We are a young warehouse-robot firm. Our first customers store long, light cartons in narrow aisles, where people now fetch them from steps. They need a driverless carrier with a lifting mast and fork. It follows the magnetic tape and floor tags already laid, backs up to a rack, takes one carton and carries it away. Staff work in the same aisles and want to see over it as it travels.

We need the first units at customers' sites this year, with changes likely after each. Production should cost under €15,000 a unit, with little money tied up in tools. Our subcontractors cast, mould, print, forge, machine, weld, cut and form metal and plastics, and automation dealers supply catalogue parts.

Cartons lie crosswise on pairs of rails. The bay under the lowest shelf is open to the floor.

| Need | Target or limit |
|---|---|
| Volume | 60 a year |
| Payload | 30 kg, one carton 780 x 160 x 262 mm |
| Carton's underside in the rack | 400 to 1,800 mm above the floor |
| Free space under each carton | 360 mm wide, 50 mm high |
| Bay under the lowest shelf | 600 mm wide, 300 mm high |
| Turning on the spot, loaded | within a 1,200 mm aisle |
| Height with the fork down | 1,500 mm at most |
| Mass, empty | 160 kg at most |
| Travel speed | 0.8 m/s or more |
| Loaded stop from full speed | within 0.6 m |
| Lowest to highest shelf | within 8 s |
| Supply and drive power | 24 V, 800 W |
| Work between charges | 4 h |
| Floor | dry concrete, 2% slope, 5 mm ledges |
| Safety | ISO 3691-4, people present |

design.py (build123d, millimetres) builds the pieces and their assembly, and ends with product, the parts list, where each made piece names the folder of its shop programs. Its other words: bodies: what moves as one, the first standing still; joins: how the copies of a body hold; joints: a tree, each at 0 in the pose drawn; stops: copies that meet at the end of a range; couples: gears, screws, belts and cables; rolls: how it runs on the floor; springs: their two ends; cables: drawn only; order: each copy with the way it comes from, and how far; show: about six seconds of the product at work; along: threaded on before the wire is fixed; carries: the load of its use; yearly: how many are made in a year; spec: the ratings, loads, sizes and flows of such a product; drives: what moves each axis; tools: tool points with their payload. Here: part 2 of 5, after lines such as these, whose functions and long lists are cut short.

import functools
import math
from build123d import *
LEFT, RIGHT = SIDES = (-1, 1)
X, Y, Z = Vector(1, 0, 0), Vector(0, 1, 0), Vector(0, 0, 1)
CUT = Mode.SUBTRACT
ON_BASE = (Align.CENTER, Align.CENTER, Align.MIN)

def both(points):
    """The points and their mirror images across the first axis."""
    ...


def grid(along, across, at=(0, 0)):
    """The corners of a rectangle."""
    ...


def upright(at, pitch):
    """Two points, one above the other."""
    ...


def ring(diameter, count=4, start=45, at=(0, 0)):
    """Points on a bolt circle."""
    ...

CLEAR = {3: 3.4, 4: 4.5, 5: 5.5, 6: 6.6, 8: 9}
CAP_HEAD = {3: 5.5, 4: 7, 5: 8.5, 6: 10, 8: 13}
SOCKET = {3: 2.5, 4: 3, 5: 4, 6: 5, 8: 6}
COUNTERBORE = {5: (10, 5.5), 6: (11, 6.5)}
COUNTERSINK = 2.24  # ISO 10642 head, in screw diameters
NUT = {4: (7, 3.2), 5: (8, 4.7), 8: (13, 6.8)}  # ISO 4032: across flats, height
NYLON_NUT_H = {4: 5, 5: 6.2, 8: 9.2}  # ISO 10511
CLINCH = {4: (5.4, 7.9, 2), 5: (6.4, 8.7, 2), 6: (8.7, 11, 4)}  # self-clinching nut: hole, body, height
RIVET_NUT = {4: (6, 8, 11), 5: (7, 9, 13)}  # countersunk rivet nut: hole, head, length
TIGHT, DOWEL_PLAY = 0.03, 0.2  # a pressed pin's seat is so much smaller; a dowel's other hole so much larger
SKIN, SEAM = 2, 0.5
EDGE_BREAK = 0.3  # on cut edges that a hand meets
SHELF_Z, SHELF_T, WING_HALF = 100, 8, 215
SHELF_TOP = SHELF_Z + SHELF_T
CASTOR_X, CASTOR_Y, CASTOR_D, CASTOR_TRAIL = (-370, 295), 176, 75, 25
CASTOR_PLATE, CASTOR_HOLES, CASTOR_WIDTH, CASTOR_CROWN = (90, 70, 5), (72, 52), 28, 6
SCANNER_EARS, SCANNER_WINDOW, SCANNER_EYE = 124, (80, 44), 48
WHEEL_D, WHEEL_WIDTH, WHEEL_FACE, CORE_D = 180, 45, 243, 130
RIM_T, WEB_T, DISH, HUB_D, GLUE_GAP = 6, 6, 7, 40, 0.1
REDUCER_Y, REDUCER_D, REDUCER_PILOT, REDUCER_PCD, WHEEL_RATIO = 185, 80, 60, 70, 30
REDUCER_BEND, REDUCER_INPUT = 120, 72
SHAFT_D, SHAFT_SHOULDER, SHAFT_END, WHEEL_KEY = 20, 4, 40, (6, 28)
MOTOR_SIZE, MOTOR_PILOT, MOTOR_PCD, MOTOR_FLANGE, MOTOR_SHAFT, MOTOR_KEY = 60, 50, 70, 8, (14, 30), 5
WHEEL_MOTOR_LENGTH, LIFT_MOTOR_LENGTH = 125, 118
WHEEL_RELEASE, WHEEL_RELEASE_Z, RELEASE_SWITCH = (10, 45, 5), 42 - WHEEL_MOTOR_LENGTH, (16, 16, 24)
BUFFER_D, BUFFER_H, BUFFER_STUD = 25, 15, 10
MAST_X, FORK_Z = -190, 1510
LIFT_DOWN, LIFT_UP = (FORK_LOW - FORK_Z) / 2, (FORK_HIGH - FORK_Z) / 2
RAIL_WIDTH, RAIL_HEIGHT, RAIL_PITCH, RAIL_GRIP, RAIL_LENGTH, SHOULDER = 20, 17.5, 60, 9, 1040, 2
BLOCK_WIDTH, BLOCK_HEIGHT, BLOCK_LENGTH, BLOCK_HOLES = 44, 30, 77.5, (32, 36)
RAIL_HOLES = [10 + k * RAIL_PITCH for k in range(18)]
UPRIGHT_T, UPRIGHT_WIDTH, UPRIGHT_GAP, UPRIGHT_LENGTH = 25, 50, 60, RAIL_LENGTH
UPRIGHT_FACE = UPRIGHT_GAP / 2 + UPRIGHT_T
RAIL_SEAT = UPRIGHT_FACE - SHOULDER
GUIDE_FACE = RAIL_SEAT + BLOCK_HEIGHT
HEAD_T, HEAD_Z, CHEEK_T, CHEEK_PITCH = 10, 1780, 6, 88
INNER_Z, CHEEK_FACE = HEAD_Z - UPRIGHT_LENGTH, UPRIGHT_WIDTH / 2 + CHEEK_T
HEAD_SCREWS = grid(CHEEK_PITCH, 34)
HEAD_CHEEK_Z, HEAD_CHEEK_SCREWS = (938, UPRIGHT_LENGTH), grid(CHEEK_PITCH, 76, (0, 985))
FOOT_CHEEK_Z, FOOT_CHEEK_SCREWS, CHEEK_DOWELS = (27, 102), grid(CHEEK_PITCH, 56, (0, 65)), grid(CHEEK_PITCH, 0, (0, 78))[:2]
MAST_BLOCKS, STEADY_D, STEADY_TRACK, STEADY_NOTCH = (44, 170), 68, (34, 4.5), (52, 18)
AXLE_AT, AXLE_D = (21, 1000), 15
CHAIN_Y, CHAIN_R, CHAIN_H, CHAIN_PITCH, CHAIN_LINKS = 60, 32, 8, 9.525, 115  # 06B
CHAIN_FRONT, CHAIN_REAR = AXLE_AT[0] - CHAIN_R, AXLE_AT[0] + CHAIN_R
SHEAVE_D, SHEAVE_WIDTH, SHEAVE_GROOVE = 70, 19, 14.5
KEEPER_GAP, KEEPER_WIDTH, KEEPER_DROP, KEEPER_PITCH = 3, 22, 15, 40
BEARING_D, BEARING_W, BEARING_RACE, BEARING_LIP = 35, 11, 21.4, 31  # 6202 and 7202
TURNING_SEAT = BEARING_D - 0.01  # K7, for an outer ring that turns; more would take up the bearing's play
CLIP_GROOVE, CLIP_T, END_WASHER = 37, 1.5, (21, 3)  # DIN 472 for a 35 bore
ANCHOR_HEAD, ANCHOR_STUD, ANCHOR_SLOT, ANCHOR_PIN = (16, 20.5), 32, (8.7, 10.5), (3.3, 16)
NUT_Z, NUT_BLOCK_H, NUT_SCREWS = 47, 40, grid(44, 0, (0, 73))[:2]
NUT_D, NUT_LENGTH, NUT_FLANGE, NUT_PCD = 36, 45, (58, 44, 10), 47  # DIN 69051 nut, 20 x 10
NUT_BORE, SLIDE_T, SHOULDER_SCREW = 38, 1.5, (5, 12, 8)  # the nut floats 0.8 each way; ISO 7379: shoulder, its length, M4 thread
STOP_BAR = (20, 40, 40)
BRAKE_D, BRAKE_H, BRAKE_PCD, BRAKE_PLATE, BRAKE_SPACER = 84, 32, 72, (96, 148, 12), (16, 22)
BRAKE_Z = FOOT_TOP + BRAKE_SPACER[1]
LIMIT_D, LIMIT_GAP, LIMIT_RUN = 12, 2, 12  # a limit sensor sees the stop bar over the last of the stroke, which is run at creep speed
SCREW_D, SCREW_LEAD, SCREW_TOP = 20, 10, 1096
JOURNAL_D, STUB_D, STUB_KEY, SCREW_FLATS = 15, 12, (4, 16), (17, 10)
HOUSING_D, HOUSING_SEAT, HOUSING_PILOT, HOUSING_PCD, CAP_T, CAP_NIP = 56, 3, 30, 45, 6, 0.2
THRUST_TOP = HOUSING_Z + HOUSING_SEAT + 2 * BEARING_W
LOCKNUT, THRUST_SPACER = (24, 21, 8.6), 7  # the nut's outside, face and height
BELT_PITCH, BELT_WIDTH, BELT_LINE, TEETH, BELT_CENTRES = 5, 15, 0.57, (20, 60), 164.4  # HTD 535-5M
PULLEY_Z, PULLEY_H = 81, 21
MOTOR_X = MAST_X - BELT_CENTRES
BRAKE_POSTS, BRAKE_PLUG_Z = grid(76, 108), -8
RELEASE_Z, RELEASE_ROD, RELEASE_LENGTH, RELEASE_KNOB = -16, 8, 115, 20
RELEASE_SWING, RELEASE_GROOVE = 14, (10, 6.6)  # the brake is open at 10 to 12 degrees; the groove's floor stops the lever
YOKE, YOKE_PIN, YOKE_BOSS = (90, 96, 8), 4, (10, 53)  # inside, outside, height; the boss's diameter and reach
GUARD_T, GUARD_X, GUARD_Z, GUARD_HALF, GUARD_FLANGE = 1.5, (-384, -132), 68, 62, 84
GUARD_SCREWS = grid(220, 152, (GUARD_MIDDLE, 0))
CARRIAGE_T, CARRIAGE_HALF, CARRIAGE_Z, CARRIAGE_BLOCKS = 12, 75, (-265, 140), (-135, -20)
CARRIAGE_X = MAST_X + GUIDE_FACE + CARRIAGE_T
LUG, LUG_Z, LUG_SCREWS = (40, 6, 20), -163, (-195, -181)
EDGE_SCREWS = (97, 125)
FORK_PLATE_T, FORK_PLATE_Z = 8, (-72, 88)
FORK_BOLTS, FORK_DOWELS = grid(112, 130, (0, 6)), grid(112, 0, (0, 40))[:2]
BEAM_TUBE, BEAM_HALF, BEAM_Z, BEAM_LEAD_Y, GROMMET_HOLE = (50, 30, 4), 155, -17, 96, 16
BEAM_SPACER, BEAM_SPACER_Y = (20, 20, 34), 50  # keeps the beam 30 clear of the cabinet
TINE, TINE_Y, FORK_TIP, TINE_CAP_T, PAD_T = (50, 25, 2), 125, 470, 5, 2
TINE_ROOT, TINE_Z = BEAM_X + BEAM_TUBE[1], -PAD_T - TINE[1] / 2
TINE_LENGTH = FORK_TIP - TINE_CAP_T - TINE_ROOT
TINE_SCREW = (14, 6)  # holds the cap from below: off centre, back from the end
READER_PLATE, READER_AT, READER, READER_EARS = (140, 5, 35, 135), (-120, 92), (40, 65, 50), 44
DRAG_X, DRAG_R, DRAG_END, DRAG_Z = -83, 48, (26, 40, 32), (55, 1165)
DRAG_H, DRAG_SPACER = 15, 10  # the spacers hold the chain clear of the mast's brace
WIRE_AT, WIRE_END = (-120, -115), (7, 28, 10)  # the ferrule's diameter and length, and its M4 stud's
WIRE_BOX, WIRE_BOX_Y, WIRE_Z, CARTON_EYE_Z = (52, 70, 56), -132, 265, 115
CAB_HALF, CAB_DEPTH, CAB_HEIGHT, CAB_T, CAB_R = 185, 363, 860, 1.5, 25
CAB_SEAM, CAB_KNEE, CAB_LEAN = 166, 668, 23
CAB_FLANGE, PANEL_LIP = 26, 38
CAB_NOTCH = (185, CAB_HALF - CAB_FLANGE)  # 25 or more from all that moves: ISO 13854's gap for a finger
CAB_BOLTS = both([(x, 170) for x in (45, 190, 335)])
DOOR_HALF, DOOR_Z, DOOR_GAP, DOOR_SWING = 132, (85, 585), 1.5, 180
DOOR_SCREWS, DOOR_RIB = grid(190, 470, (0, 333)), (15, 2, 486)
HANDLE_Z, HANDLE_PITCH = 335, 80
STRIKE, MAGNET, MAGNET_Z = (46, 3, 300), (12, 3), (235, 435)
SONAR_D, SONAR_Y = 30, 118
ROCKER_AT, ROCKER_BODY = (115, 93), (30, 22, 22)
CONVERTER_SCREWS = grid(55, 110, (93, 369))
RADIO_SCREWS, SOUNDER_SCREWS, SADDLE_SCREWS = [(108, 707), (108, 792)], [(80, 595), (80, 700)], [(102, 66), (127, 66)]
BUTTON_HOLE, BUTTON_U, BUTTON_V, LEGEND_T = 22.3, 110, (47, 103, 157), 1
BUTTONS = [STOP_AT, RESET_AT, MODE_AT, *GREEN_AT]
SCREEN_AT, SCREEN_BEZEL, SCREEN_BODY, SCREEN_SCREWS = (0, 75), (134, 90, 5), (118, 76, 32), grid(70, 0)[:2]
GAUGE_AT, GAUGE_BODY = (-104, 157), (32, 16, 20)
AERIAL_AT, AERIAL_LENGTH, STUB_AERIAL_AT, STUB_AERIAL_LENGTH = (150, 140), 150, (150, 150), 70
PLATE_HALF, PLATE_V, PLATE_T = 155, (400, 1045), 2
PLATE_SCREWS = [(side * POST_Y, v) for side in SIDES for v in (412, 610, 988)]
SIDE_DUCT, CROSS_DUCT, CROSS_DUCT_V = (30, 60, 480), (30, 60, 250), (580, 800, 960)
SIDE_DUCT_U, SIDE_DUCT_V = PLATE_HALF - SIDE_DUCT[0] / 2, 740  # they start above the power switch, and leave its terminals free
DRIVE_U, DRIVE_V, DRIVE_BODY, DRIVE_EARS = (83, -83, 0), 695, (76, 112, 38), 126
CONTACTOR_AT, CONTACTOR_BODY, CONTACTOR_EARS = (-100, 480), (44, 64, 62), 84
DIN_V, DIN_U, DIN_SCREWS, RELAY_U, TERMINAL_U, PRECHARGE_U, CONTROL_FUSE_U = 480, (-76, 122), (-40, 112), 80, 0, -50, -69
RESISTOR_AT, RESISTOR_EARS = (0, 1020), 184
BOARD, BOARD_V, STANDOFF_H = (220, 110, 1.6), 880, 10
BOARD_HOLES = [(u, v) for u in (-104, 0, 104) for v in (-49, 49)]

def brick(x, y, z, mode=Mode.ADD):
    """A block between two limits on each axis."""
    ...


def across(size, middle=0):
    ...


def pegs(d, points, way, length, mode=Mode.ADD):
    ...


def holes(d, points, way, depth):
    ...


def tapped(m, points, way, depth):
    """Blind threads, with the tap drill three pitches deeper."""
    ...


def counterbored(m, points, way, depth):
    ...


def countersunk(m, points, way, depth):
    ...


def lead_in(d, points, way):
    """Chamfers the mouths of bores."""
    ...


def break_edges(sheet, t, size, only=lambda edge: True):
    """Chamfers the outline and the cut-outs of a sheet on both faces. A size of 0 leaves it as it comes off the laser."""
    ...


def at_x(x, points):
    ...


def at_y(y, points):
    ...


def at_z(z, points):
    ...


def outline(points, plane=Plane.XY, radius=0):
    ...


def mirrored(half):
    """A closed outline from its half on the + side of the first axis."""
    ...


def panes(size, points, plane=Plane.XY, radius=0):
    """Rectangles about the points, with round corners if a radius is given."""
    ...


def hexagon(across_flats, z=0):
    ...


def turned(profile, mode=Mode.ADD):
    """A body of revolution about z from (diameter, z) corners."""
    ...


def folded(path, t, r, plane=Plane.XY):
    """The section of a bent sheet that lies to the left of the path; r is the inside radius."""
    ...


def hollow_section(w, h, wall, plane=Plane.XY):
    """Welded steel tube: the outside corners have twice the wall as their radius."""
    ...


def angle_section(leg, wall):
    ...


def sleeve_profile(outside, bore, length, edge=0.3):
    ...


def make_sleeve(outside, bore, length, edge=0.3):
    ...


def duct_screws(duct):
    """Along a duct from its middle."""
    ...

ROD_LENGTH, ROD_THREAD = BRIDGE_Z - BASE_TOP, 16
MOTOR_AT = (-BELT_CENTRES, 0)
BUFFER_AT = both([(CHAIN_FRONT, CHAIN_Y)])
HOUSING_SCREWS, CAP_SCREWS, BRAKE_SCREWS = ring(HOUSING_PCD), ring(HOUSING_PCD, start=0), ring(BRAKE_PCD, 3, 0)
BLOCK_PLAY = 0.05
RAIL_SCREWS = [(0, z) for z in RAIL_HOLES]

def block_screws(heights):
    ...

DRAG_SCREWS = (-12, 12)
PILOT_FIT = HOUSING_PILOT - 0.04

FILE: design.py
def make_brake_plate():
    """Stands on four spacers. One bore centres the bearing housing above it and the brake below; the release lever swings up into its groove"""
    t = BRAKE_PLATE[2]
    with BuildPart() as plate:
        extrude(panes(BRAKE_PLATE, [(0, 0)], radius=8), t)
        holes(HOUSING_PILOT, [(0, 0, 0)], Z, t)
        lead_in(HOUSING_PILOT, [(0, 0, 0)], Z)
        lead_in(HOUSING_PILOT, [(0, 0, t)], -Z)
        counterbored(5, at_z(0, HOUSING_SCREWS), Z, t)
        holes(CLEAR[6], at_z(0, BRAKE_POSTS), Z, t)
        holes(4, at_z(0, BRAKE_SCREWS), Z, t)
        holes(8, at_z(0, BUFFER_AT), Z, t)
        with BuildSketch():
            SlotCenterPoint((0, -BRAKE_PLATE[1] / 2), (0, -BRAKE_D / 2 - RELEASE_GROOVE[0] / 2), RELEASE_GROOVE[0])
        extrude(amount=RELEASE_GROOVE[1], mode=CUT)
    return plate.part


def make_belt_guard():
    """A tray that hangs under the shelf's well, with foot and motor plate as its lid. It comes off downward, and bares both pulleys"""
    (front, rear), ends_top, relief = GUARD_X, SHELF_TOP - 3, 3 * GUARD_T
    flange = SHELF_Z - GUARD_T
    ends = [(front, ends_top), (front, GUARD_Z), (rear, GUARD_Z), (rear, ends_top)]
    sides = [(-GUARD_FLANGE, flange), (-GUARD_HALF, flange), (-GUARD_HALF, GUARD_Z), (GUARD_HALF, GUARD_Z), (GUARD_HALF, flange), (GUARD_FLANGE, flange)]
    with BuildPart() as guard:
        extrude(folded(ends, GUARD_T, GUARD_T, Plane.XZ), GUARD_HALF - relief, both=True)
        extrude(folded(sides, GUARD_T, GUARD_T, Plane.YZ.offset(front + relief)), rear - front - 2 * relief, dir=X)
        extrude(panes((CLEAR[8] + 2, 20), both([(MOTOR_X, GUARD_FLANGE)]), Plane.XY.offset(flange), 3), GUARD_T, mode=CUT)  # for the motor plate's screws
        holes(CLEAR[4], at_z(flange, GUARD_SCREWS), Z, GUARD_T)
    return guard.part


# ================================================================ inner mast
UPRIGHT_SCREWS = FOOT_CHEEK_SCREWS + HEAD_CHEEK_SCREWS
CHEEK_THREAD, HEAD_THREAD = 12, 8
# A screw's head keeps the carriage on its rail while the chains are off; at the top, the head plate does
OVERRUN = 5
OVERRUN_SCREW = (UPRIGHT_FACE, -(UPRIGHT_WIDTH + RAIL_WIDTH) / 4, FORK_Z - INNER_Z + CARRIAGE_BLOCKS[0] + LIFT_DOWN - BLOCK_LENGTH / 2 - OVERRUN - CAP_HEAD[6] / 2)
NUT_BOLTS = ring(NUT_PCD)
BLOCK_SCREW_SEAT = UPRIGHT_GAP / 2 + STEADY_TRACK[1] + COUNTERBORE[5][1]


def on_upright(face, points):
    return [p for p in points if p[0] * face > 0]


def upright_bar(face, shoulder):
    """Aluminium flat bar, with the steady's track inside, a seat up to a shoulder outside, and the cheeks' threads in its edges."""
    inside, half, length = face * UPRIGHT_GAP / 2, UPRIGHT_WIDTH / 2, (0, UPRIGHT_LENGTH)
    with BuildPart() as bar:
        brick((inside, face * UPRIGHT_FACE), (-half, half), length)
        brick((inside, inside + face * STEADY_TRACK[1]), across(STEADY_TRACK[0]), length, CUT)
        brick((face * RAIL_SEAT, face * UPRIGHT_FACE), (-shoulder, half), length, CUT)
        for side in SIDES:
            tapped(6, at_y(side * half, on_upright(face, UPRIGHT_SCREWS)), -side * Y, CHEEK_THREAD)
        holes(6 - TIGHT, at_y(-half, on_upright(face, CHEEK_DOWELS)), Y, UPRIGHT_WIDTH)
        tapped(4, at_z(UPRIGHT_LENGTH, on_upright(face, HEAD_SCREWS)), -Z, HEAD_THREAD)
    return bar.part


def make_front_upright():
    """Its two blocks ride with the ball nut, so the rail takes the load's moment at every height and the screw none."""
    with BuildPart() as bar:
        add(upright_bar(-1, BLOCK_WIDTH / 2))
        holes(CLEAR[5], at_x(-RAIL_SEAT, block_screws(MAST_BLOCKS)), X, UPRIGHT_T)
        holes(COUNTERBORE[5][0], at_x(-BLOCK_SCREW_SEAT, block_screws(MAST_BLOCKS)), X, UPRIGHT_T)
    return bar.part


def make_rear_upright():
    """Carries the carriage's rail."""
    with BuildPart() as bar:
        add(upright_bar(1, RAIL_WIDTH / 2))
        tapped(5, at_x(RAIL_SEAT, RAIL_SCREWS), -X, 10)
        tapped(6, [OVERRUN_SCREW], -X, 8)
    return bar.part


def cheek_outline(heights):
    return panes((2 * UPRIGHT_FACE, heights[1] - heights[0]), [(0, sum(heights) / 2)], Plane.XZ, 3)


def make_foot_cheek():
    """Ties the uprights and the nut block together"""
    with BuildPart() as cheek:
        extrude(cheek_outline(FOOT_CHEEK_Z), CHEEK_T / 2, both=True)
        holes(CLEAR[6], at_y(-CHEEK_T / 2, FOOT_CHEEK_SCREWS + NUT_SCREWS), Y, CHEEK_T)
        holes(6 + DOWEL_PLAY, at_y(-CHEEK_T / 2, CHEEK_DOWELS), Y, CHEEK_T)
    return cheek.part


def make_head_cheek():
    """Ties the uprights at the top and carries the sheaves' axle; its notch comes down over the steady."""
    with BuildPart() as cheek:
        extrude(cheek_outline(HEAD_CHEEK_Z), CHEEK_T / 2, both=True)
        extrude(panes((STEADY_NOTCH[0], 2 * STEADY_NOTCH[1]), [(0, HEAD_CHEEK_Z[0])], Plane.XZ, 3), CHEEK_T, both=True, mode=CUT)
        holes(CLEAR[6], at_y(-CHEEK_T / 2, HEAD_CHEEK_SCREWS), Y, CHEEK_T)
        holes(AXLE_D, at_y(-CHEEK_T / 2, [AXLE_AT]), Y, CHEEK_T)
        lead_in(AXLE_D, at_y(CHEEK_T / 2, [AXLE_AT]), -Y)
    return cheek.part


def make_nut_block():
    """Spaces the uprights and rests on the ball nut's flange, which is free to find the screw under it"""
    with BuildPart() as block:
        extrude(panes((UPRIGHT_GAP, UPRIGHT_WIDTH), [(0, 0)], radius=2), NUT_BLOCK_H)
        holes(NUT_BORE, [(0, 0, 0)], Z, NUT_BLOCK_H)
        lead_in(NUT_BORE, [(0, 0, 0)], Z)
        tapped(4, at_z(0, NUT_BOLTS), Z, SHOULDER_SCREW[2] + 2)
        for side in SIDES:
            tapped(6, [(x, side * UPRIGHT_WIDTH / 2, z - NUT_Z) for x, z in NUT_SCREWS], -side * Y, CHEEK_THREAD)
    return block.part


def make_slide_washer():
    """PTFE between the nut's flange and the block"""
    with BuildPart() as washer:
        extrude(panes((UPRIGHT_GAP - 2, UPRIGHT_WIDTH - 2), [(0, 0)], radius=4), SLIDE_T)
        holes(NUT_BORE, [(0, 0, 0)], Z, SLIDE_T)
        holes(SHOULDER_SCREW[0] + 0.3, at_z(0, NUT_BOLTS), Z, SLIDE_T)
    return washer.part


def make_stop_bar():
    """Welded to a foot cheek. It meets the buffers at both ends of the stroke and trips the limit sensors"""
    with BuildPart() as bar:
        brick(across(STOP_BAR[0]), (0, STOP_BAR[1]), (0, STOP_BAR[2]))
    return bar.part


KEEPER_SCREWS = grid(KEEPER_PITCH, 2 * CHAIN_Y, (AXLE_AT[0], 0))


def make_head_plate():
    """Caps the uprights and the rail; its wings carry the chain keepers."""
    wing, end, reach = across(KEEPER_PITCH + 16, AXLE_AT[0]), RAIL_SEAT + RAIL_HEIGHT, CHAIN_Y + KEEPER_WIDTH / 2
    half = [(-UPRIGHT_FACE, CHEEK_FACE), (wing[0], CHEEK_FACE), (wing[0], reach), (wing[1], reach), (wing[1], CHEEK_FACE), (end, CHEEK_FACE)]
    with BuildPart() as head:
        extrude(outline(mirrored(half), radius=4), HEAD_T, dir=Z)
        countersunk(4, at_z(HEAD_T, HEAD_SCREWS), -Z, HEAD_T)
        holes(4, at_z(0, KEEPER_SCREWS), Z, HEAD_T)
    return head.part


KEEPER_R = SHEAVE_D / 2 + KEEPER_GAP


def make_chain_keeper():
    """Arches over a sheave, too near its flanges for the chain to pass, and down over both nips; the origin lies on the axle."""
    path = [(-KEEPER_R, -KEEPER_DROP), (-KEEPER_R, KEEPER_R), (KEEPER_R, KEEPER_R), (KEEPER_R, -KEEPER_DROP)]
    with BuildPart() as keeper:
        extrude(folded(path, SKIN, SKIN, Plane.XZ), KEEPER_WIDTH / 2, both=True)
        holes(CLEAR[4], [(side * KEEPER_PITCH / 2, 0, KEEPER_R) for side in SIDES], Z, SKIN)
    return keeper.part


AXLE_LENGTH = 2 * CHAIN_Y + BEARING_W - 0.6
AXLE_SPACER = CHAIN_Y - BEARING_W / 2 - CHEEK_FACE
AXLE_FIT = AXLE_D - 0.02


def make_head_axle():
    """A little short, so that its end screws clamp bearings and spacers to the cheeks"""
    with BuildPart() as axle:
        turned(sleeve_profile(AXLE_FIT, 0, AXLE_LENGTH, 0.5))
        tapped(6, [(0, 0, 0)], Z, ROD_THREAD)
        tapped(6, [(0, 0, AXLE_LENGTH)], -Z, ROD_THREAD)
    return axle.part


def make_axle_spacer():
    return make_sleeve(END_WASHER[0], AXLE_D + 0.1, AXLE_SPACER)


def make_end_washer():
    return make_sleeve(END_WASHER[0], CLEAR[6], END_WASHER[1])


SEAT_Z = (SHEAVE_WIDTH - BEARING_W) / 2


def bearing_seat():
    """The bore of a sheave or steady, from its open end: lead-in, circlip groove, seat and shoulder."""
    seat, groove = TURNING_SEAT, (SEAT_Z + BEARING_W, SEAT_Z + BEARING_W + CLIP_T + 0.1)
    return [(seat + 1, SHEAVE_WIDTH), (seat, SHEAVE_WIDTH - 0.5), (seat, groove[1]), (CLIP_GROOVE, groove[1]), (CLIP_GROOVE, groove[0]),
            (seat, groove[0]), (seat, SEAT_Z), (BEARING_LIP, SEAT_Z), (BEARING_LIP, 0)]


SHEAVE_TREAD = 2 * CHAIN_R - CHAIN_H


def make_chain_sheave():
    low, high = across(SHEAVE_GROOVE, SHEAVE_WIDTH / 2)
    with BuildPart() as sheave:
        turned([(SHEAVE_D, 0), (SHEAVE_D, low), (SHEAVE_TREAD, low), (SHEAVE_TREAD, high), (SHEAVE_D, high), (SHEAVE_D, SHEAVE_WIDTH), *bearing_seat()])
    return sheave.part


def make_screw_steady():
    """Rides on a bearing at the screw's free end and slides in the uprights' tracks, against whip"""
    with BuildPart() as steady:
        turned([(STEADY_D - 2, 0), (STEADY_D, 1), (STEADY_D, SHEAVE_WIDTH - 1), (STEADY_D - 2, SHEAVE_WIDTH), *bearing_seat()])
    return steady.part


ANCHOR_NECK = (6, 3)


def make_chain_anchor():
    """A clevis on an M8 stud; z = 0 is the underside of its head."""
    d, h = ANCHOR_HEAD
    with BuildPart() as anchor:
        turned([(0, -ANCHOR_STUD), (6, -ANCHOR_STUD), (8, 1 - ANCHOR_STUD), (8, -ANCHOR_NECK[1]), (ANCHOR_NECK[0], -ANCHOR_NECK[1]), (ANCHOR_NECK[0], 0), (d, 0), (d, h), (0, h)])
        brick(across(d), across(ANCHOR_SLOT[0]), (h - ANCHOR_SLOT[1], h), CUT)
        holes(ANCHOR_PIN[0], [(0, -d / 2, ANCHOR_PIN[1])], Y, d)
    return anchor.part


# ================================================================ carriage and fork
LUG_BOLTS = [(side * CHAIN_Y, z) for side in SIDES for z in LUG_SCREWS]
EYE_SCREWS = [(0, CARTON_EYE_Z + side * 12.7) for side in SIDES]
LUG_HOLE = GUIDE_FACE - CHAIN_REAR


def make_carriage_plate(edge=EDGE_BREAK):
    with BuildPart() as plate:
        extrude(panes((2 * CARRIAGE_HALF, CARRIAGE_Z[1] - CARRIAGE_Z[0]), [(0, sum(CARRIAGE_Z) / 2)], Plane.YZ, 6), -CARRIAGE_T)
        counterbored(5, at_x(0, block_screws(CARRIAGE_BLOCKS)), -X, CARRIAGE_T)
        counterbored(6, at_x(0, LUG_BOLTS), -X, CARRIAGE_T)
        holes(8, at_x(0, FORK_BOLTS), -X, CARRIAGE_T)
        holes(6 - TIGHT, at_x(0, FORK_DOWELS), -X, CARRIAGE_T)
        holes(4, at_x(0, EYE_SCREWS), -X, CARRIAGE_T)
        for side in SIDES:
            tapped(5, [(-CARRIAGE_T / 2, side * CARRIAGE_HALF, z) for z in EDGE_SCREWS], -side * Y, 13)
        if edge:
            levels = plate.edges().group_by(Axis.X)
            chamfer(levels[0] + levels[-1], edge)
    return plate.part


def make_chain_lug():
    """Steel angle; x runs out from the carriage, and z down from its top."""
    with BuildPart() as lug:
        extrude(outline(angle_section(*LUG[:2]), Plane.XZ), LUG[2] / 2, both=True)
        holes(CLEAR[8], [(LUG_HOLE, 0, 0)], Z, LUG[1])
        holes(6, [(0, 0, LUG_Z - z) for z in LUG_SCREWS], X, LUG[1])
    return lug.part


READER_SCREWS = upright(READER_AT, READER_EARS)
DRAG_MOVING_SCREWS = [(DRAG_X, DRAG_Z[0] + v) for v in DRAG_SCREWS]


def make_reader_plate():
    """Reaches forward beside the mast with the code reader and the drag chain's moving end."""
    length, t, low, high = READER_PLATE
    with BuildPart() as plate:
        extrude(panes((length, high - low), [(-length / 2, (low + high) / 2)], Plane.XZ, 5), -t)
        holes(CLEAR[5], [(-CARRIAGE_T / 2, 0, z) for z in EDGE_SCREWS], Y, t)
        holes(4, at_y(0, DRAG_MOVING_SCREWS), Y, t)
        countersunk(4, at_y(0, READER_SCREWS), Y, t)
    return plate.part


def make_drag_spacer():
    """Under each end of the drag chain"""
    with BuildPart() as spacer:
        extrude(panes(DRAG_END, [(0, 0)]), DRAG_SPACER)
        holes(CLEAR[4], [(0, v, 0) for v in DRAG_SCREWS], Z, DRAG_SPACER)
    return spacer.part


WIRE_EYE = (WIRE_AT[0] - CARRIAGE_X, WIRE_AT[1] + CARRIAGE_HALF, CARRIAGE_Z[1])


def make_wire_bracket():
    """Holds the end of the draw wire; y = 0 is the carriage's left edge."""
    path = [(0, EDGE_SCREWS[0] - 10), (0, WIRE_EYE[2]), (WIRE_EYE[1] - 8, WIRE_EYE[2])]
    with BuildPart() as bracket:
        extrude(folded(path, SKIN, SKIN, Plane.YZ.offset(2)), 35, dir=-X)
        holes(CLEAR[5], [(-CARRIAGE_T / 2, 0, z) for z in EDGE_SCREWS], -Y, SKIN)
        holes(CLEAR[4], [WIRE_EYE], -Z, SKIN)
    return bracket.part


def make_fork_plate():
    with BuildPart() as plate:
        extrude(panes((2 * CARRIAGE_HALF, FORK_PLATE_Z[1] - FORK_PLATE_Z[0]), [(0, sum(FORK_PLATE_Z) / 2)], Plane.YZ, 6), FORK_PLATE_T)
        extrude(panes((70, 46), [(0, 48)], Plane.YZ, 10), FORK_PLATE_T, mode=CUT)
        holes(CLEAR[8], at_x(0, FORK_BOLTS), X, FORK_PLATE_T)
        holes(6 + DOWEL_PLAY, at_x(0, FORK_DOWELS), X, FORK_PLATE_T)
    return plate.part


def make_beam_spacer():
    with BuildPart() as spacer:
        brick((0, BEAM_SPACER[0]), across(BEAM_SPACER[1]), across(BEAM_SPACER[2]))
    return spacer.part


BEAM_HOLES = [((side * BEAM_TUBE[1] / 2, y, TINE_Z - BEAM_Z), -side * X) for side, y in ((1, -TINE_Y), (1, TINE_Y), (-1, BEAM_LEAD_Y))]


def make_fork_beam():
    """The cross tube; the tip sensors' leads pass through it."""
    height, depth, wall = BEAM_TUBE
    with BuildPart() as beam:
        extrude(hollow_section(depth, height, wall, Plane.XZ), BEAM_HALF, both=True)
        for mouth, way in BEAM_HOLES:
            holes(GROMMET_HOLE, [mouth], way, wall)
    return beam.part


TINE_HOLE = (TINE_LENGTH - TINE_SCREW[1], TINE_SCREW[0], -TINE[1] / 2)


def make_tine():
    with BuildPart() as tine:
        extrude(hollow_section(*TINE, Plane.YZ), TINE_LENGTH)
        countersunk(3, [TINE_HOLE], Z, TINE[2])
    return tine.part


CAP_SPIGOT, CAP_EDGE, CAP_PLAY = 12, 2, 0.4


def make_tine_cap():
    """Plugs the tine and holds its tip sensor in an M12 x 1 thread; z = 0 is the tine's end"""
    w, h, wall = TINE
    spigot = (w - 2 * wall - CAP_PLAY, h - 2 * wall - CAP_PLAY)
    with BuildPart() as cap:
        extrude(panes((w, h), [(0, 0)], radius=2 * wall), TINE_CAP_T)
        chamfer(cap.edges().group_by(Axis.Z)[-1], CAP_EDGE)
        extrude(panes(spigot, [(0, 0)], radius=wall), -CAP_SPIGOT)
        tapped(3, [(TINE_SCREW[0], -spigot[1] / 2, -TINE_SCREW[1])], Y, 8)
        holes(LIMIT_D, [(0, 0, TINE_CAP_T)], -Z, TINE_CAP_T + CAP_SPIGOT)
    return cap.part


def make_tine_pad():
    """Rubber, so that the carton doesn't slide"""
    with BuildPart() as pad:
        extrude(panes((TINE_LENGTH - 30, TINE[0] - 10), [(0, 0)], radius=5), PAD_T)
    return pad.part


# ================================================================ cabinet
WALL_TOP = CAB_HEIGHT - CAB_T
PANEL = Plane((0, 0, CAB_KNEE), x_dir=-Y, z_dir=-X.rotate(Axis.Y, CAB_LEAN))
MITRE = Z.rotate(Axis.Y, CAB_LEAN / 2)
SIDE_SCREWS = CONVERTER_SCREWS + RADIO_SCREWS + SOUNDER_SCREWS + SADDLE_SCREWS
TOP_BOLTS = [p for p in CAB_BOLTS if p[0] > CAB_SEAM]
DOOR_MIDDLE, DOOR_HEIGHT = sum(DOOR_Z) / 2, DOOR_Z[1] - DOOR_Z[0]
HANDLE_SCREWS = [(0, HANDLE_Z + side * HANDLE_PITCH / 2) for side in SIDES]


def snug(body):
    """The cut-out for a part that is put through a panel."""
    return body[0] + 0.4, body[1] + 0.4


def make_cabinet_front(edge=EDGE_BREAK):
    """The front and both round edges in one sheet, mitred at the knee to meet the panel."""
    back, knee = CAB_SEAM, CAB_KNEE
    lean, mitre = math.tan(math.radians(CAB_LEAN)), math.tan(math.radians(CAB_LEAN / 2))
    lip = (PANEL_LIP, knee - PANEL_LIP * mitre)
    with BuildPart() as front:
        extrude(folded([(back, CAB_HALF), (0, CAB_HALF), (0, -CAB_HALF), (back, -CAB_HALF)], CAB_T, CAB_R - CAB_T), WALL_TOP, dir=Z)
        room = [(-1, knee + mitre), lip, (lip[0] + (CAB_HEIGHT - lip[1]) * lean, CAB_HEIGHT), (-1, CAB_HEIGHT)]
        extrude(outline(room, Plane.XZ), CAB_HALF, both=True, mode=CUT)
        brick((CAB_R + 3, back), across(2 * CAB_HALF), (0, 6), CUT)
        for side in SIDES:
            foot = [(side * (CAB_HALF - CAB_FLANGE), 0), (side * CAB_HALF, 0), (side * CAB_HALF, 6)][::side]
            extrude(folded(foot, CAB_T, CAB_T, Plane.YZ.offset(back)), back - CAB_R - 5, dir=-X)
        extrude(panes((2 * DOOR_HALF, DOOR_HEIGHT), [(0, DOOR_MIDDLE)], Plane.YZ, 3), CAB_T, mode=CUT)
        extrude(panes(SCANNER_WINDOW, [(0, SCANNER_EYE)], Plane.YZ, 1), CAB_T, mode=CUT)
        holes(SONAR_D + 0.4, [(0, side * SONAR_Y, SCANNER_EYE) for side in SIDES], X, CAB_T)
        extrude(panes(snug(ROCKER_BODY), [ROCKER_AT], Plane.XZ), CAB_HALF, mode=CUT)
        holes(CLEAR[4], at_y(-CAB_HALF, SIDE_SCREWS), Y, CAB_T)
        holes(CLINCH[6][0], at_z(0, [p for p in CAB_BOLTS if p[0] < CAB_SEAM]), Z, CAB_T)
        break_edges(front.part, CAB_T, edge, lambda e: e.bounding_box().max.Z < DOOR_Z[1] + 1)  # the edges that reach higher are welded, and ground flush
    return front.part


def make_control_panel(edge=EDGE_BREAK):
    """Built in the panel's own plane: z = 0 is its face. Its cut ends are square to the sheet, which leaves a groove for the weld."""
    inside = CAB_HALF - CAB_T
    local = PANEL.to_local_coords
    with BuildLine(Plane.XZ) as skin:
        FilletPolyline((-inside, -PANEL_LIP), (-inside, -CAB_T), (inside, -CAB_T), (inside, -PANEL_LIP), radius=CAB_R - CAB_T)
    foot = Plane((0, 0, 0), z_dir=local(PANEL.origin + MITRE))
    head = Plane(local(Vector(0, 0, WALL_TOP - CAB_T * math.sin(math.radians(CAB_LEAN)))), z_dir=local(PANEL.origin - Z))
    strips = [Face.extrude(edge.translate(-40 * Y), 300 * Y).split(foot).split(head) for edge in skin.edges()]
    with BuildPart() as panel:
        for strip in strips:
            outward = strip.normal_at().dot(strip.center() - Vector(0, strip.center().Y, -PANEL_LIP))
            thicken(strip, math.copysign(CAB_T, outward))
        holes(BUTTON_HOLE, at_z(0, BUTTONS), -Z, CAB_T)
        holes(CLEAR[6], at_z(0, [AERIAL_AT]), -Z, CAB_T)
        extrude(panes(snug(SCREEN_BODY), [SCREEN_AT]), -CAB_T, mode=CUT)
        extrude(panes(snug(GAUGE_BODY), [GAUGE_AT]), -CAB_T, mode=CUT)
        break_edges(panel.part, CAB_T, edge)
    return panel.part

def make_cabinet_side(edge=EDGE_BREAK):
    """Covers the mast bay. It is alike at both ends, so the other side is the same piece upside down; y = 0 is its face."""
    start, end = CAB_SEAM, CAB_DEPTH - 5
    low, high = across(WALL_TOP)
    with BuildPart() as side:
        extrude(folded([(-CAB_FLANGE, low), (0, low), (0, high), (-CAB_FLANGE, high)], CAB_T, CAB_T, Plane.YZ.offset(start)), end - start, dir=X)
        extrude(folded([(CAB_DEPTH, -CAB_FLANGE), (CAB_DEPTH, 0), (end, 0)], CAB_T, CAB_T), high - 4, both=True)
        holes(CLINCH[6][0], [(x, y - CAB_HALF, low) for x, y in TOP_BOLTS if y > 0], Z, WALL_TOP)
        break_edges(side.part, CAB_T, edge, lambda e: e.center().Y < CAB_T - CAB_FLANGE)  # the flanges' free edges
    return side.part


def make_cabinet_top(edge=EDGE_BREAK):
    brow = (WALL_TOP - CAB_KNEE) * math.tan(math.radians(CAB_LEAN))
    with BuildPart() as top:
        with BuildSketch() as plan:
            Polygon(*mirrored([(brow, CAB_HALF), (CAB_DEPTH, CAB_HALF)]), align=None)
            fillet(plan.vertices().group_by(Axis.X)[0], CAB_R)
        extrude(amount=CAB_T, dir=Z)
        extrude(panes((2 * (CAB_DEPTH - CAB_NOTCH[0]), 2 * CAB_NOTCH[1]), [(CAB_DEPTH, 0)], radius=10), CAB_T, mode=CUT)
        holes(CLEAR[6], at_z(0, [*TOP_BOLTS, STUB_AERIAL_AT]), Z, CAB_T)
        break_edges(top.part, CAB_T, edge)
    return top.part


def make_door(edge=EDGE_BREAK):
    with BuildPart() as door:
        extrude(panes((2 * (DOOR_HALF - DOOR_GAP), DOOR_HEIGHT - 2 * DOOR_GAP), [(0, DOOR_MIDDLE)], Plane.YZ, 2), CAB_T)
        holes(CLEAR[4], at_x(0, DOOR_SCREWS + HANDLE_SCREWS), X, CAB_T)
        break_edges(door.part, CAB_T, edge)
    return door.part


DOOR_RIB_HOLE = 9


def make_door_rib():
    """Steel angle behind the door"""
    leg, wall, length = DOOR_RIB
    with BuildPart() as rib:
        extrude(outline(angle_section(leg, wall)), length / 2, both=True)
        holes(CLEAR[4], [(0, DOOR_RIB_HOLE, side * (DOOR_SCREWS[-1][1] - DOOR_SCREWS[0][1]) / 2) for side in SIDES], X, wall)
    return rib.part


MAGNET_Y = 11


def make_door_strike():
    """Welded behind the door's free edge, with two magnets let in"""
    with BuildPart() as strike:
        extrude(panes((STRIKE[0], STRIKE[2]), [(0, 0)], Plane.YZ, 3), STRIKE[1])
        holes(MAGNET[0] + 0.2, [(0, MAGNET_Y, z - DOOR_MIDDLE) for z in MAGNET_Z], X, STRIKE[1])
    return strike.part


def make_screen_clamp():
    """Draws the screen's bezel against the panel"""
    reach, back = SCREEN_BODY[0] / 2 + 5, -SCREEN_BODY[2] - CAB_T
    with BuildPart() as clamp:
        extrude(folded([(-reach, -CAB_T), (-reach, back), (reach, back), (reach, -CAB_T)], CAB_T, CAB_T, Plane.XZ), 15, both=True)
        holes(CLEAR[4], at_z(back, SCREEN_SCREWS), Z, CAB_T)
    return clamp.part


# ================================================================ electrics
DRIVE_SCREWS = [p for u in DRIVE_U for p in upright((u, DRIVE_V), DRIVE_EARS)]
POWER_SCREWS = upright(CONTACTOR_AT, CONTACTOR_EARS)
RESISTOR_SCREWS = grid(RESISTOR_EARS, 0, RESISTOR_AT)[:2]
RAIL_FIXINGS = [(u, DIN_V) for u in DIN_SCREWS]
UNIT_SCREWS = DRIVE_SCREWS + POWER_SCREWS + RESISTOR_SCREWS
DUCT_SCREWS = ([(side * SIDE_DUCT_U, SIDE_DUCT_V + v) for side in SIDES for v in duct_screws(SIDE_DUCT)]
               + [(u, v) for v in CROSS_DUCT_V for u in duct_screws(CROSS_DUCT)])
PLATE_NUTS = UNIT_SCREWS + RAIL_FIXINGS + DUCT_SCREWS
STANDOFFS = [(u, BOARD_V + v) for u, v in BOARD_HOLES]
STANDOFF_D = 4.2


def make_electrical_plate():
    """z = 0 is its front face"""
    with BuildPart() as plate:
        extrude(panes((2 * PLATE_HALF, PLATE_V[1] - PLATE_V[0]), [(0, sum(PLATE_V) / 2)], radius=6), -PLATE_T)
        holes(CLEAR[5], at_z(0, PLATE_SCREWS), -Z, PLATE_T)
        holes(CLINCH[4][0], at_z(0, PLATE_NUTS), -Z, PLATE_T)
        holes(STANDOFF_D, at_z(0, STANDOFFS), -Z, PLATE_T)
    return plate.part


def make_controller_board():
    """The vehicle controller"""
    with BuildPart() as board:
        extrude(panes(BOARD, [(0, 0)]), BOARD[2])
        holes(3.2, at_z(0, BOARD_HOLES), Z, BOARD[2])
    return board.part


# ================================================================ standard parts
@functools.cache
def make_screw(name):
    """ISO 4762, 7380, 10642 or 4026, by its name; the shank points to -z."""
    standard, size = name.split()
    m, length = map(int, size[1:].split("x"))
    tip = min(0.12 * m, 0.6)
    shank = [(0, -length), (m - 2 * tip, -length), (m, tip - length)]
    dome = {3: 5.7, 4: 7.6, 5: 9.5, 6: 10.5, 8: 14}[m]
    head = {"ISO4762": [(m, 0), (CAP_HEAD[m], 0), (CAP_HEAD[m], 0.9 * m), (0.9 * CAP_HEAD[m], m), (0, m)],
            "ISO7380": [(m, 0), (dome, 0), (dome, 0.08 * m), (0.9 * dome, 0.22 * m), (0.7 * dome, 0.4 * m), (0.42 * dome, 0.55 * m), (0, 0.55 * m)],
            "ISO10642": [(m, -0.62 * m), (COUNTERSINK * m, 0), (0, 0)],
            "ISO4026": [(m, 0), (0, 0)]}[standard]
    key = SOCKET[m] if standard == "ISO4762" else 0.5 * m if standard == "ISO4026" else 0.62 * m
    with BuildPart() as screw:
        turned(shank + head)
        extrude(hexagon(key, head[-1][1]), -0.45 * m, mode=CUT)
    return screw.part


def make_shoulder_screw():
    """z = 0 is the underside of its head."""
    d, length, thread = SHOULDER_SCREW
    with BuildPart() as screw:
        turned([(0, -length - thread), (3, -length - thread), (4, 0.5 - length - thread), (4, -length), (d, -length), (d, 0), (9, 0), (9, 4), (0, 4)])
        extrude(hexagon(2.5, 4), -2.5, mode=CUT)
    return screw.part


def make_nut(m, across_flats, height):
    with BuildPart() as nut:
        extrude(hexagon(across_flats), height)
        holes(m, [(0, 0, 0)], Z, height)
    return nut.part


def make_nylon_nut(m):
    across_flats, height = NUT[m]
    with BuildPart() as nut:
        add(make_nut(m, across_flats, height))
        turned([(m, height), (0.94 * across_flats, height), (0.8 * across_flats, NYLON_NUT_H[m]), (m, NYLON_NUT_H[m])])
    return nut.part


def make_clinch_nut(m):
    hole, body, height = CLINCH[m]
    with BuildPart() as nut:
        turned([(m, -0.9), (hole, -0.9), (hole, 0), (body, 0), (body, height), (m, height)])
    return nut.part


def make_rivet_nut(m):
    """z = 0 is its flush face. The bulge that setting raises behind the wall isn't drawn"""
    hole, head, length = RIVET_NUT[m]
    shank, thread = hole + TIGHT, 1.2 * m - length
    with BuildPart() as nut:
        turned([(m, -length), (shank, -length), (shank, (shank - head) / 2), (head, 0), (m + 0.4, 0), (m + 0.4, thread), (m, thread)])
    return nut.part


def make_locknut():
    """z = 0 bears on the thrust spacer."""
    outside, face, height = LOCKNUT
    with BuildPart() as nut:
        turned([(JOURNAL_D, 0), (face, 0), (outside, 1), (outside, height - 2), (face - 1, height - 2), (face - 1, height), (JOURNAL_D, height)])
        with PolarLocations(outside / 2, 4):
            Box(3.6, 4, height, align=ON_BASE, mode=CUT)
    return nut.part


LINK_PIN_D, LINK_CLIP = 3.28, (6, 2.3, 0.6)  # 06B pin; DIN 6799 clip: outside, groove, thickness
LINK_CLIP_Z = ANCHOR_HEAD[0] + 0.2


def make_link_pin():
    """z = 0 is the underside of its head."""
    d, groove, end = LINK_PIN_D, LINK_CLIP[1], LINK_CLIP_Z + LINK_CLIP[2] + 0.05
    with BuildPart() as pin:
        turned([(0, -1), (5, -1), (5, 0), (d, 0), (d, LINK_CLIP_Z), (groove, LINK_CLIP_Z), (groove, end), (d, end), (d, end + 0.9), (d - 0.6, end + 1.2), (0, end + 1.2)])
    return pin.part


def make_link_clip():
    outside, groove, t = LINK_CLIP
    with BuildPart() as clip:
        add(make_ring(outside, groove, t))
        brick((0, outside), across(0.85 * groove), (0, t), CUT)
    return clip.part


END_LINKS, OUTER_PLATE, LINK_PIN_LENGTH = 3, 1, 12.5


def link_plates(*links):
    """The outlines of a chain's links, counted from its end."""
    with BuildSketch(Plane.XZ) as plates:
        with Locations([(0, (k + 0.5) * CHAIN_PITCH) for k in links]):
            SlotCenterToCenter(CHAIN_PITCH, CHAIN_H, rotation=90)
    return plates.sketch


def make_chain_end():
    """The inner link that ends a chain, the first outer link and the next inner one; the origin lies on the anchor's pin."""
    inner = ANCHOR_SLOT[0] / 2 - 0.1
    with BuildPart() as end:
        extrude(link_plates(0, 2), inner, both=True)
        extrude(link_plates(1), inner + OUTER_PLATE, both=True)
        pegs(LINK_PIN_D, [(0, -LINK_PIN_LENGTH / 2, k * CHAIN_PITCH) for k in (1, 2)], Y, LINK_PIN_LENGTH)
        holes(ANCHOR_PIN[0], [(0, -inner, 0)], Y, 2 * inner)
    return end.part


def make_ring(outside, bore, height):
    """A washer, a bearing's ring, a bush or a magnet."""
    with BuildPart() as part:
        turned([(bore, 0), (outside, 0), (outside, height), (bore, height)])
    return part.part


def make_dowel(d, length):
    return make_sleeve(d, 0, length, 0.1 * d)


def make_outer_ring():
    return make_sleeve(BEARING_D, BEARING_RACE + 0.1, BEARING_W)


def make_inner_ring():
    return make_ring(BEARING_RACE, JOURNAL_D, BEARING_W)


def make_circlip():
    with BuildPart() as clip:
        turned([(BEARING_LIP, 0), (CLIP_GROOVE, 0), (CLIP_GROOVE, CLIP_T), (BEARING_LIP, CLIP_T)])
        brick((0, CLIP_GROOVE), across(9), (0, CLIP_T), CUT)
    return clip.part


def key_slot(shaft, width, length, z):
    """The outline of a DIN 6885 key, on the floor of its seat in a shaft along z."""
    with BuildSketch(Plane.YZ.offset(shaft / 2 - 0.6 * width)) as slot:
        with Locations((0, z)):
            SlotOverall(length, width, rotation=90)
    return slot.sketch


def make_key(shaft, width, length):
    with BuildPart() as key:
        extrude(key_slot(shaft, width, length, 0), width)
    return key.part


def make_buffer():
    with BuildPart() as buffer:
        turned([(0, -BUFFER_STUD), (8, -BUFFER_STUD), (8, 0), (BUFFER_D, 0), (BUFFER_D, BUFFER_H - 2), (BUFFER_D - 4, BUFFER_H), (0, BUFFER_H)])
    return buffer.part


# ================================================================ bought units: running gear
CASTOR_AXLE = Vector(CASTOR_TRAIL, 0, CASTOR_D / 2 - SHELF_Z)


def make_castor_plate():
    with BuildPart() as plate:
        extrude(panes(CASTOR_PLATE, [(0, 0)], radius=8), -CASTOR_PLATE[2])
        turned([(0, 0), (56, 0), (56, -12), (12, -12), (12, -16.1), (22, -16.1), (22, -19), (0, -19)])
        holes(CLEAR[8], at_z(0, grid(*CASTOR_HOLES)), -Z, CASTOR_PLATE[2])
    return plate.part


def make_castor_fork():
    x, z = CASTOR_AXLE.X, CASTOR_AXLE.Z
    with BuildPart() as fork:
        pegs(56, [(0, 0, -12)], -Z, 4)
        extrude(outline([(-20, -14), (20, -14), (x + 11, z), (x + 6, z - 10), (x - 8, z - 10)], Plane.XZ), 18, both=True)
        brick(across(100), across(29), (-SHELF_Z, -16), CUT)
        holes(12.1, [(0, 0, -12)], -Z, 4)
        pegs(10, [CASTOR_AXLE - 19 * Y], Y, 38)
    return fork.part


def make_castor_wheel():
    """The crowned tread swivels on a small patch, so the vehicle can spin on the spot."""
    r, bore = CASTOR_D / 2, 10.1 / 2
    with BuildPart() as wheel:
        with BuildSketch(Plane.XZ):
            with BuildLine():
                tread = ThreePointArc((r - CASTOR_CROWN, 0), (r, CASTOR_WIDTH / 2), (r - CASTOR_CROWN, CASTOR_WIDTH))
                Polyline(tread @ 1, (bore, CASTOR_WIDTH), (bore, 0), tread @ 0)
            make_face()
        revolve(axis=Axis.Z)
    return wheel.part


def make_tyre():
    with BuildPart() as tyre:
        turned([(CORE_D + GLUE_GAP, 0), (WHEEL_D, 0), (WHEEL_D, WHEEL_WIDTH), (CORE_D + GLUE_GAP, WHEEL_WIDTH)])
        fillet(tyre.edges().filter_by(GeomType.CIRCLE).group_by(SortBy.RADIUS)[-1], 5)
    return tyre.part


OUTPUT_D, OUTPUT_END, KEY_MIDDLE = 25, -REDUCER_BEND - 15, 22
INPUT_FACE = Plane((REDUCER_INPUT, 0, -REDUCER_BEND), x_dir=Y, z_dir=-X)
INPUT_HUB = [(30, 5), (30, 14), (38, 14), (38, 28), (30, 28), (30, 36), (16, 36), (16, REDUCER_INPUT - OUTPUT_D / 2 - 1)]
INPUT_SCREWS = [INPUT_FACE.from_local_coords(p) for p in ring(MOTOR_PCD)]


def make_reducer_case():
    """z = 0 is the output flange; the motor bolts on from +x."""
    with BuildPart() as case:
        pegs(REDUCER_D, [(0, 0, 0)], -Z, REDUCER_BEND)
        pegs(REDUCER_PILOT - 0.03, [(0, 0, 0)], Z, 3)
        extrude(panes((REDUCER_D, REDUCER_D), [(0, -REDUCER_BEND)], Plane.YZ, 10), REDUCER_D / 2, both=True)
        extrude(panes((MOTOR_SIZE, MOTOR_SIZE), [(0, 0)], INPUT_FACE, 4), REDUCER_INPUT - REDUCER_D / 2)
        holes(OUTPUT_D + 0.1, [(0, 0, 3)], -Z, 3.1 - OUTPUT_END)
        holes(60.1, [(0, 0, -19.95)], -Z, 45.1)
        for d, depth in ((MOTOR_PILOT, 4), (30.1, 36.1), (16.1, REDUCER_INPUT)):
            holes(d, [INPUT_FACE.origin], -X, depth)
        holes(38.1, [INPUT_FACE.origin - 13.95 * X], -X, 14.1)
        holes(6, at_z(0, ring(REDUCER_PCD)), -Z, 12)
        holes(5, INPUT_SCREWS, -X, 11)
    return case.part


def make_reducer_output():
    with BuildPart() as shaft:
        turned([(0, OUTPUT_END), (OUTPUT_D, OUTPUT_END), (OUTPUT_D, -65), (60, -65), (60, -20), (OUTPUT_D, -20), (OUTPUT_D, SHAFT_SHOULDER),
                (SHAFT_D - 0.02, SHAFT_SHOULDER), (SHAFT_D - 0.02, SHAFT_END - 0.5), (SHAFT_D - 1, SHAFT_END), (6, SHAFT_END), (6, SHAFT_END - 18), (0, SHAFT_END - 18)])
        extrude(key_slot(SHAFT_D, *WHEEL_KEY, KEY_MIDDLE), WHEEL_KEY[0], mode=CUT)
    return shaft.part


MOTOR_KEYWAY = MOTOR_SHAFT[0] / 2 + 2.3


def make_reducer_input():
    """Placed like the motor, whose keyed shaft it takes."""
    bore = MOTOR_SHAFT[1] + 2
    with BuildPart() as hub:
        turned([(MOTOR_SHAFT[0], INPUT_HUB[0][1]), *INPUT_HUB, (0, INPUT_HUB[-1][1]), (0, bore), (MOTOR_SHAFT[0], bore)])
        brick((0, MOTOR_KEYWAY), across(MOTOR_KEY), (0, bore), CUT)
    return hub.part


MOTOR_PLUG = (10, MOTOR_SIZE / 2 + 14, 26)  # each plug's offset, top and length
BRAKE_PINS = 8  # a wheel brake's two pins lie in the power plug, so far from its middle toward the flange
RELEASE_SWITCH_Z = WHEEL_RELEASE_Z + (WHEEL_RELEASE[2] + RELEASE_SWITCH[2]) / 2


def make_motor(length):
    """The case of a 60 mm servo, with a power plug and an encoder plug; z = 0 is its flange."""
    with BuildPart() as case:
        extrude(panes((MOTOR_SIZE, MOTOR_SIZE), [(0, 0)], radius=3), -length)
        extrude(panes((21, 21), grid(MOTOR_SIZE, MOTOR_SIZE), Plane.XY.offset(-MOTOR_FLANGE), 5), -length, mode=CUT)
        pegs(MOTOR_PILOT - 0.03, [(0, 0, 0)], Z, 3)
        for side in SIDES:
            brick(across(15, side * MOTOR_PLUG[0]), (0, MOTOR_PLUG[1]), (-length, MOTOR_PLUG[2] - length))
        holes(CLEAR[5], at_z(0, ring(MOTOR_PCD)), -Z, MOTOR_FLANGE)
        holes(MOTOR_SHAFT[0] + 0.1, [(0, 0, 3)], -Z, 95)
        holes(32.6, [(0, 0, -19.95)], -Z, 50.1)
    return case.part


def make_wheel_motor():
    """With the lever that latches its brake open, for pushing the vehicle with a flat battery, and the switch that this lever opens."""
    with BuildPart() as motor:
        add(make_motor(WHEEL_MOTOR_LENGTH))
        for (width, height, length), z in ((WHEEL_RELEASE, WHEEL_RELEASE_Z), (RELEASE_SWITCH, RELEASE_SWITCH_Z)):
            brick(across(width), (MOTOR_SIZE / 2, MOTOR_SIZE / 2 + height), across(length, z))
        plugs("Wheel motor")
    return motor.part


def make_rotor():
    d, length = MOTOR_SHAFT
    with BuildPart() as rotor:
        turned([(0, -90), (d, -90), (d, -70), (32, -70), (32, -20), (d, -20), (d, length - 0.5), (d - 1, length), (0, length)])
        extrude(key_slot(d, MOTOR_KEY, 20, 17), MOTOR_KEY)
    return rotor.part


# ================================================================ bought units: lift
def rail_section(play=0):
    w, h = RAIL_WIDTH / 2 + play, RAIL_HEIGHT + play
    half = [(w, 0), (w, 6 + play), (w - 3, 8 + play), (w - 3, 10.5 - play), (w, 13 - play), (w, h - 2), (w - 2, h)]
    return half + [(-x, y) for x, y in half[::-1]]


def make_rail():
    """y is its height, z its length."""
    with BuildPart() as rail:
        extrude(outline(rail_section()), RAIL_LENGTH, dir=Z)
        holes(6, [(0, 0, z) for z in RAIL_HOLES], Y, RAIL_GRIP)
        holes(9.5, [(0, RAIL_GRIP, z) for z in RAIL_HOLES], Y, RAIL_HEIGHT)
    return rail.part


def make_rail_block():
    with BuildPart() as block:
        brick(across(BLOCK_WIDTH), (4.6, BLOCK_HEIGHT), across(50.5))
        brick(across(BLOCK_WIDTH - 1), (4.6, BLOCK_HEIGHT - 1), across(BLOCK_LENGTH))  # ball returns and wipers
        extrude(outline(rail_section(BLOCK_PLAY)), BLOCK_LENGTH, both=True, mode=CUT)
        holes(5, at_y(BLOCK_HEIGHT, grid(*BLOCK_HOLES)), -Y, 7)
    return block.part


PULLEY_TOP, LOCKNUT_TOP = PULLEY_Z + PULLEY_H, THRUST_TOP - 2 * BEARING_W - THRUST_SPACER
STUB_KEYS = (PULLEY_Z + PULLEY_H / 2, BRAKE_Z - BRAKE_H / 2)
LOCK_THREAD, LOCK_THREAD_TOP = 12, LOCKNUT_TOP + 1
SCREW_FOOT, STUB_SHOULDER = PULLEY_Z + 0.5, LOCK_THREAD_TOP - LOCK_THREAD


def make_ball_screw():
    """With machined ends; z is the height over the floor. The ball track isn't drawn"""
    tip = SCREW_TOP + BEARING_W - 0.3
    with BuildPart() as screw:
        turned([(0, SCREW_FOOT + 11), (5, SCREW_FOOT + 11), (5, SCREW_FOOT), (STUB_D, SCREW_FOOT), (STUB_D, STUB_SHOULDER),
                (JOURNAL_D, STUB_SHOULDER), (JOURNAL_D, THRUST_TOP), (SCREW_D, THRUST_TOP), (SCREW_D, SCREW_TOP), (JOURNAL_D, SCREW_TOP), (JOURNAL_D, tip),
                (6, tip), (6, tip - ROD_THREAD), (0, tip - ROD_THREAD)])
        for z in STUB_KEYS:
            extrude(key_slot(STUB_D, *STUB_KEY, z), STUB_KEY[0], mode=CUT)
        for side in SIDES:  # spanner flats above the nut's travel, to hold it while the locknut and the pulley's screw are tightened
            brick(across(SCREW_D), (side * SCREW_FLATS[0] / 2, side * SCREW_D), (SCREW_TOP - SEAT_Z - SCREW_FLATS[1], SCREW_TOP - SEAT_Z), CUT)
    return screw.part


def make_ball_nut():
    """z = 0 is the flange's upper face."""
    d, flats, t = NUT_FLANGE
    with BuildPart() as nut:
        pegs(d, [(0, 0, 0)], -Z, t)
        brick(across(d), across(flats), (-t, 0), Mode.INTERSECT)
        pegs(NUT_D - 0.03, [(0, 0, 0)], Z, NUT_LENGTH)
        holes(SCREW_D + 0.1, [(0, 0, -t)], Z, NUT_LENGTH + t)
        holes(CLEAR[6], at_z(0, NUT_BOLTS + ring(NUT_PCD, 2, 0)), -Z, t)
    return nut.part


def pulley_radius(teeth):
    return teeth * BELT_PITCH / 2 / math.pi - BELT_LINE


def toothed(teeth):
    """The outline of an HTD pulley."""
    with BuildSketch() as wheel:
        Circle(pulley_radius(teeth))
        with PolarLocations(pulley_radius(teeth) - 0.5, teeth):
            Circle(1.6, mode=CUT)
    return wheel.sketch


STUB_KEYWAY = STUB_D / 2 + 1.8


def make_screw_pulley():
    with BuildPart() as pulley:
        extrude(toothed(TEETH[1]), PULLEY_H)
        turned([(30, PULLEY_H), (30, 10), (78, 10), (78, PULLEY_H)], CUT)
        holes(STUB_D, [(0, 0, 0)], Z, PULLEY_H)
        brick((0, STUB_KEYWAY), across(STUB_KEY[0]), (0, PULLEY_H), CUT)
    return pulley.part


PINION_HUB, PINION_SCREW = (26, 32), 24.5


def make_motor_pulley():
    with BuildPart() as pulley:
        extrude(toothed(TEETH[0]), PULLEY_H)
        pegs(36, [(0, 0, 0), (0, 0, PULLEY_H - 1.5)], Z, 1.5)
        pegs(PINION_HUB[0], [(0, 0, 0)], Z, PINION_HUB[1])
        holes(MOTOR_SHAFT[0], [(0, 0, 0)], Z, PINION_HUB[1])
        brick((0, MOTOR_KEYWAY), across(MOTOR_KEY), (0, PINION_HUB[1]), CUT)
        holes(4, [(0, 0, PINION_SCREW)], -Y, PINION_HUB[0])
    return pulley.part


def belt_loop(thickness):
    small, large = (pulley_radius(teeth) + thickness for teeth in TEETH)
    slant = math.asin((large - small) / BELT_CENTRES)
    way = Vector(-math.sin(slant), math.cos(slant))
    a, b = Vector(MOTOR_AT) + way * small, way * large
    with BuildSketch() as loop:
        with BuildLine():
            Line(a, b)
            Line((a.X, -a.Y), (b.X, -b.Y))
            ThreePointArc(a, (MOTOR_AT[0] - small, 0), (a.X, -a.Y))
            ThreePointArc(b, (large, 0), (b.X, -b.Y))
        make_face()
    return loop.sketch


def make_belt():
    """Its back only, without the teeth"""
    with BuildPart() as belt:
        extrude(belt_loop(1.7), BELT_WIDTH, dir=Z)
        extrude(belt_loop(0), BELT_WIDTH, dir=Z, mode=CUT)
    return belt.part


BRAKE_BORE, BRAKE_LINING = 26, (60, -12.7, -6.2)  # the disc's diameter and faces
RELEASE_ROOT, RELEASE_THREAD = Vector(0, -YOKE_BOSS[1], 0), 7


def make_brake_coil():
    """A closed brake: the disc runs between the armature and the brake's own ground flange. z = 0 bolts to the brake plate."""
    d, low, high = BRAKE_LINING
    with BuildPart() as coil:
        turned([(BRAKE_D, 0), (BRAKE_D, -BRAKE_H), (BRAKE_BORE, -BRAKE_H), (BRAKE_BORE, low - 0.2), (d + 1, low - 0.2), (d + 1, high + 0.2), (BRAKE_BORE, high + 0.2),
                (BRAKE_BORE, 2), (PILOT_FIT, 2), (PILOT_FIT, 0)])
        holes(CLEAR[4], at_z(0, BRAKE_SCREWS), -Z, BRAKE_H)
        holes(8, at_z(-BRAKE_H, BRAKE_SCREWS), Z, 8)
        for side in SIDES:
            pegs(YOKE_PIN, [(side * (BRAKE_D / 2 - 1), 0, RELEASE_Z)], side * X, (YOKE[1] - BRAKE_D) / 2 + 2)
        brick(across(YOKE_BOSS[0]), (1 - BRAKE_D / 2, 1 - YOKE[1] / 2), across(3, RELEASE_Z - YOKE_BOSS[0] / 2 - 1.5))  # the yoke's rest
        plugs("Brake coil")
    return coil.part


def make_brake_disc():
    (d, low, high), hub = BRAKE_LINING, (PULLEY_TOP - BRAKE_Z, STUB_SHOULDER - BRAKE_Z)
    with BuildPart() as disc:
        turned([(STUB_D, hub[0]), (24, hub[0]), (24, low), (d, low), (d, high), (24, high), (24, hub[1]), (STUB_D, hub[1])])
        brick((0, STUB_KEYWAY), across(STUB_KEY[0]), hub, CUT)
    return disc.part


def make_release_yoke():
    """Tilts on the brake's two pins and draws the armature back; the brake's springs return it. The origin lies between the pins."""
    inside, outside, height = YOKE
    with BuildPart() as yoke:
        turned([(inside, -height / 2), (outside, -height / 2), (outside, height / 2), (inside, height / 2)])
        brick(across(outside), (height - 2, outside), across(height), CUT)
        holes(YOKE_PIN + 0.1, [(-outside / 2, 0, 0)], X, outside)
        pegs(YOKE_BOSS[0], [RELEASE_ROOT], Y, YOKE_BOSS[1] - inside / 2)
        holes(6, [RELEASE_ROOT], Y, YOKE_BOSS[1])
    return yoke.part


def make_release_lever():
    """Lifted by hand, it feathers the screw brake and lets a load down without power. Its knob stands out beyond the mast's foot."""
    rod, knob, end = RELEASE_ROD, RELEASE_KNOB, RELEASE_LENGTH
    with BuildPart() as lever:
        turned([(0, -RELEASE_THREAD), (6, -RELEASE_THREAD), (6, 0), (rod, 0), (rod, end - knob), (knob - 4, end - knob + 2), (knob, end - 3), (knob - 5, end), (0, end)])
    return lever.part
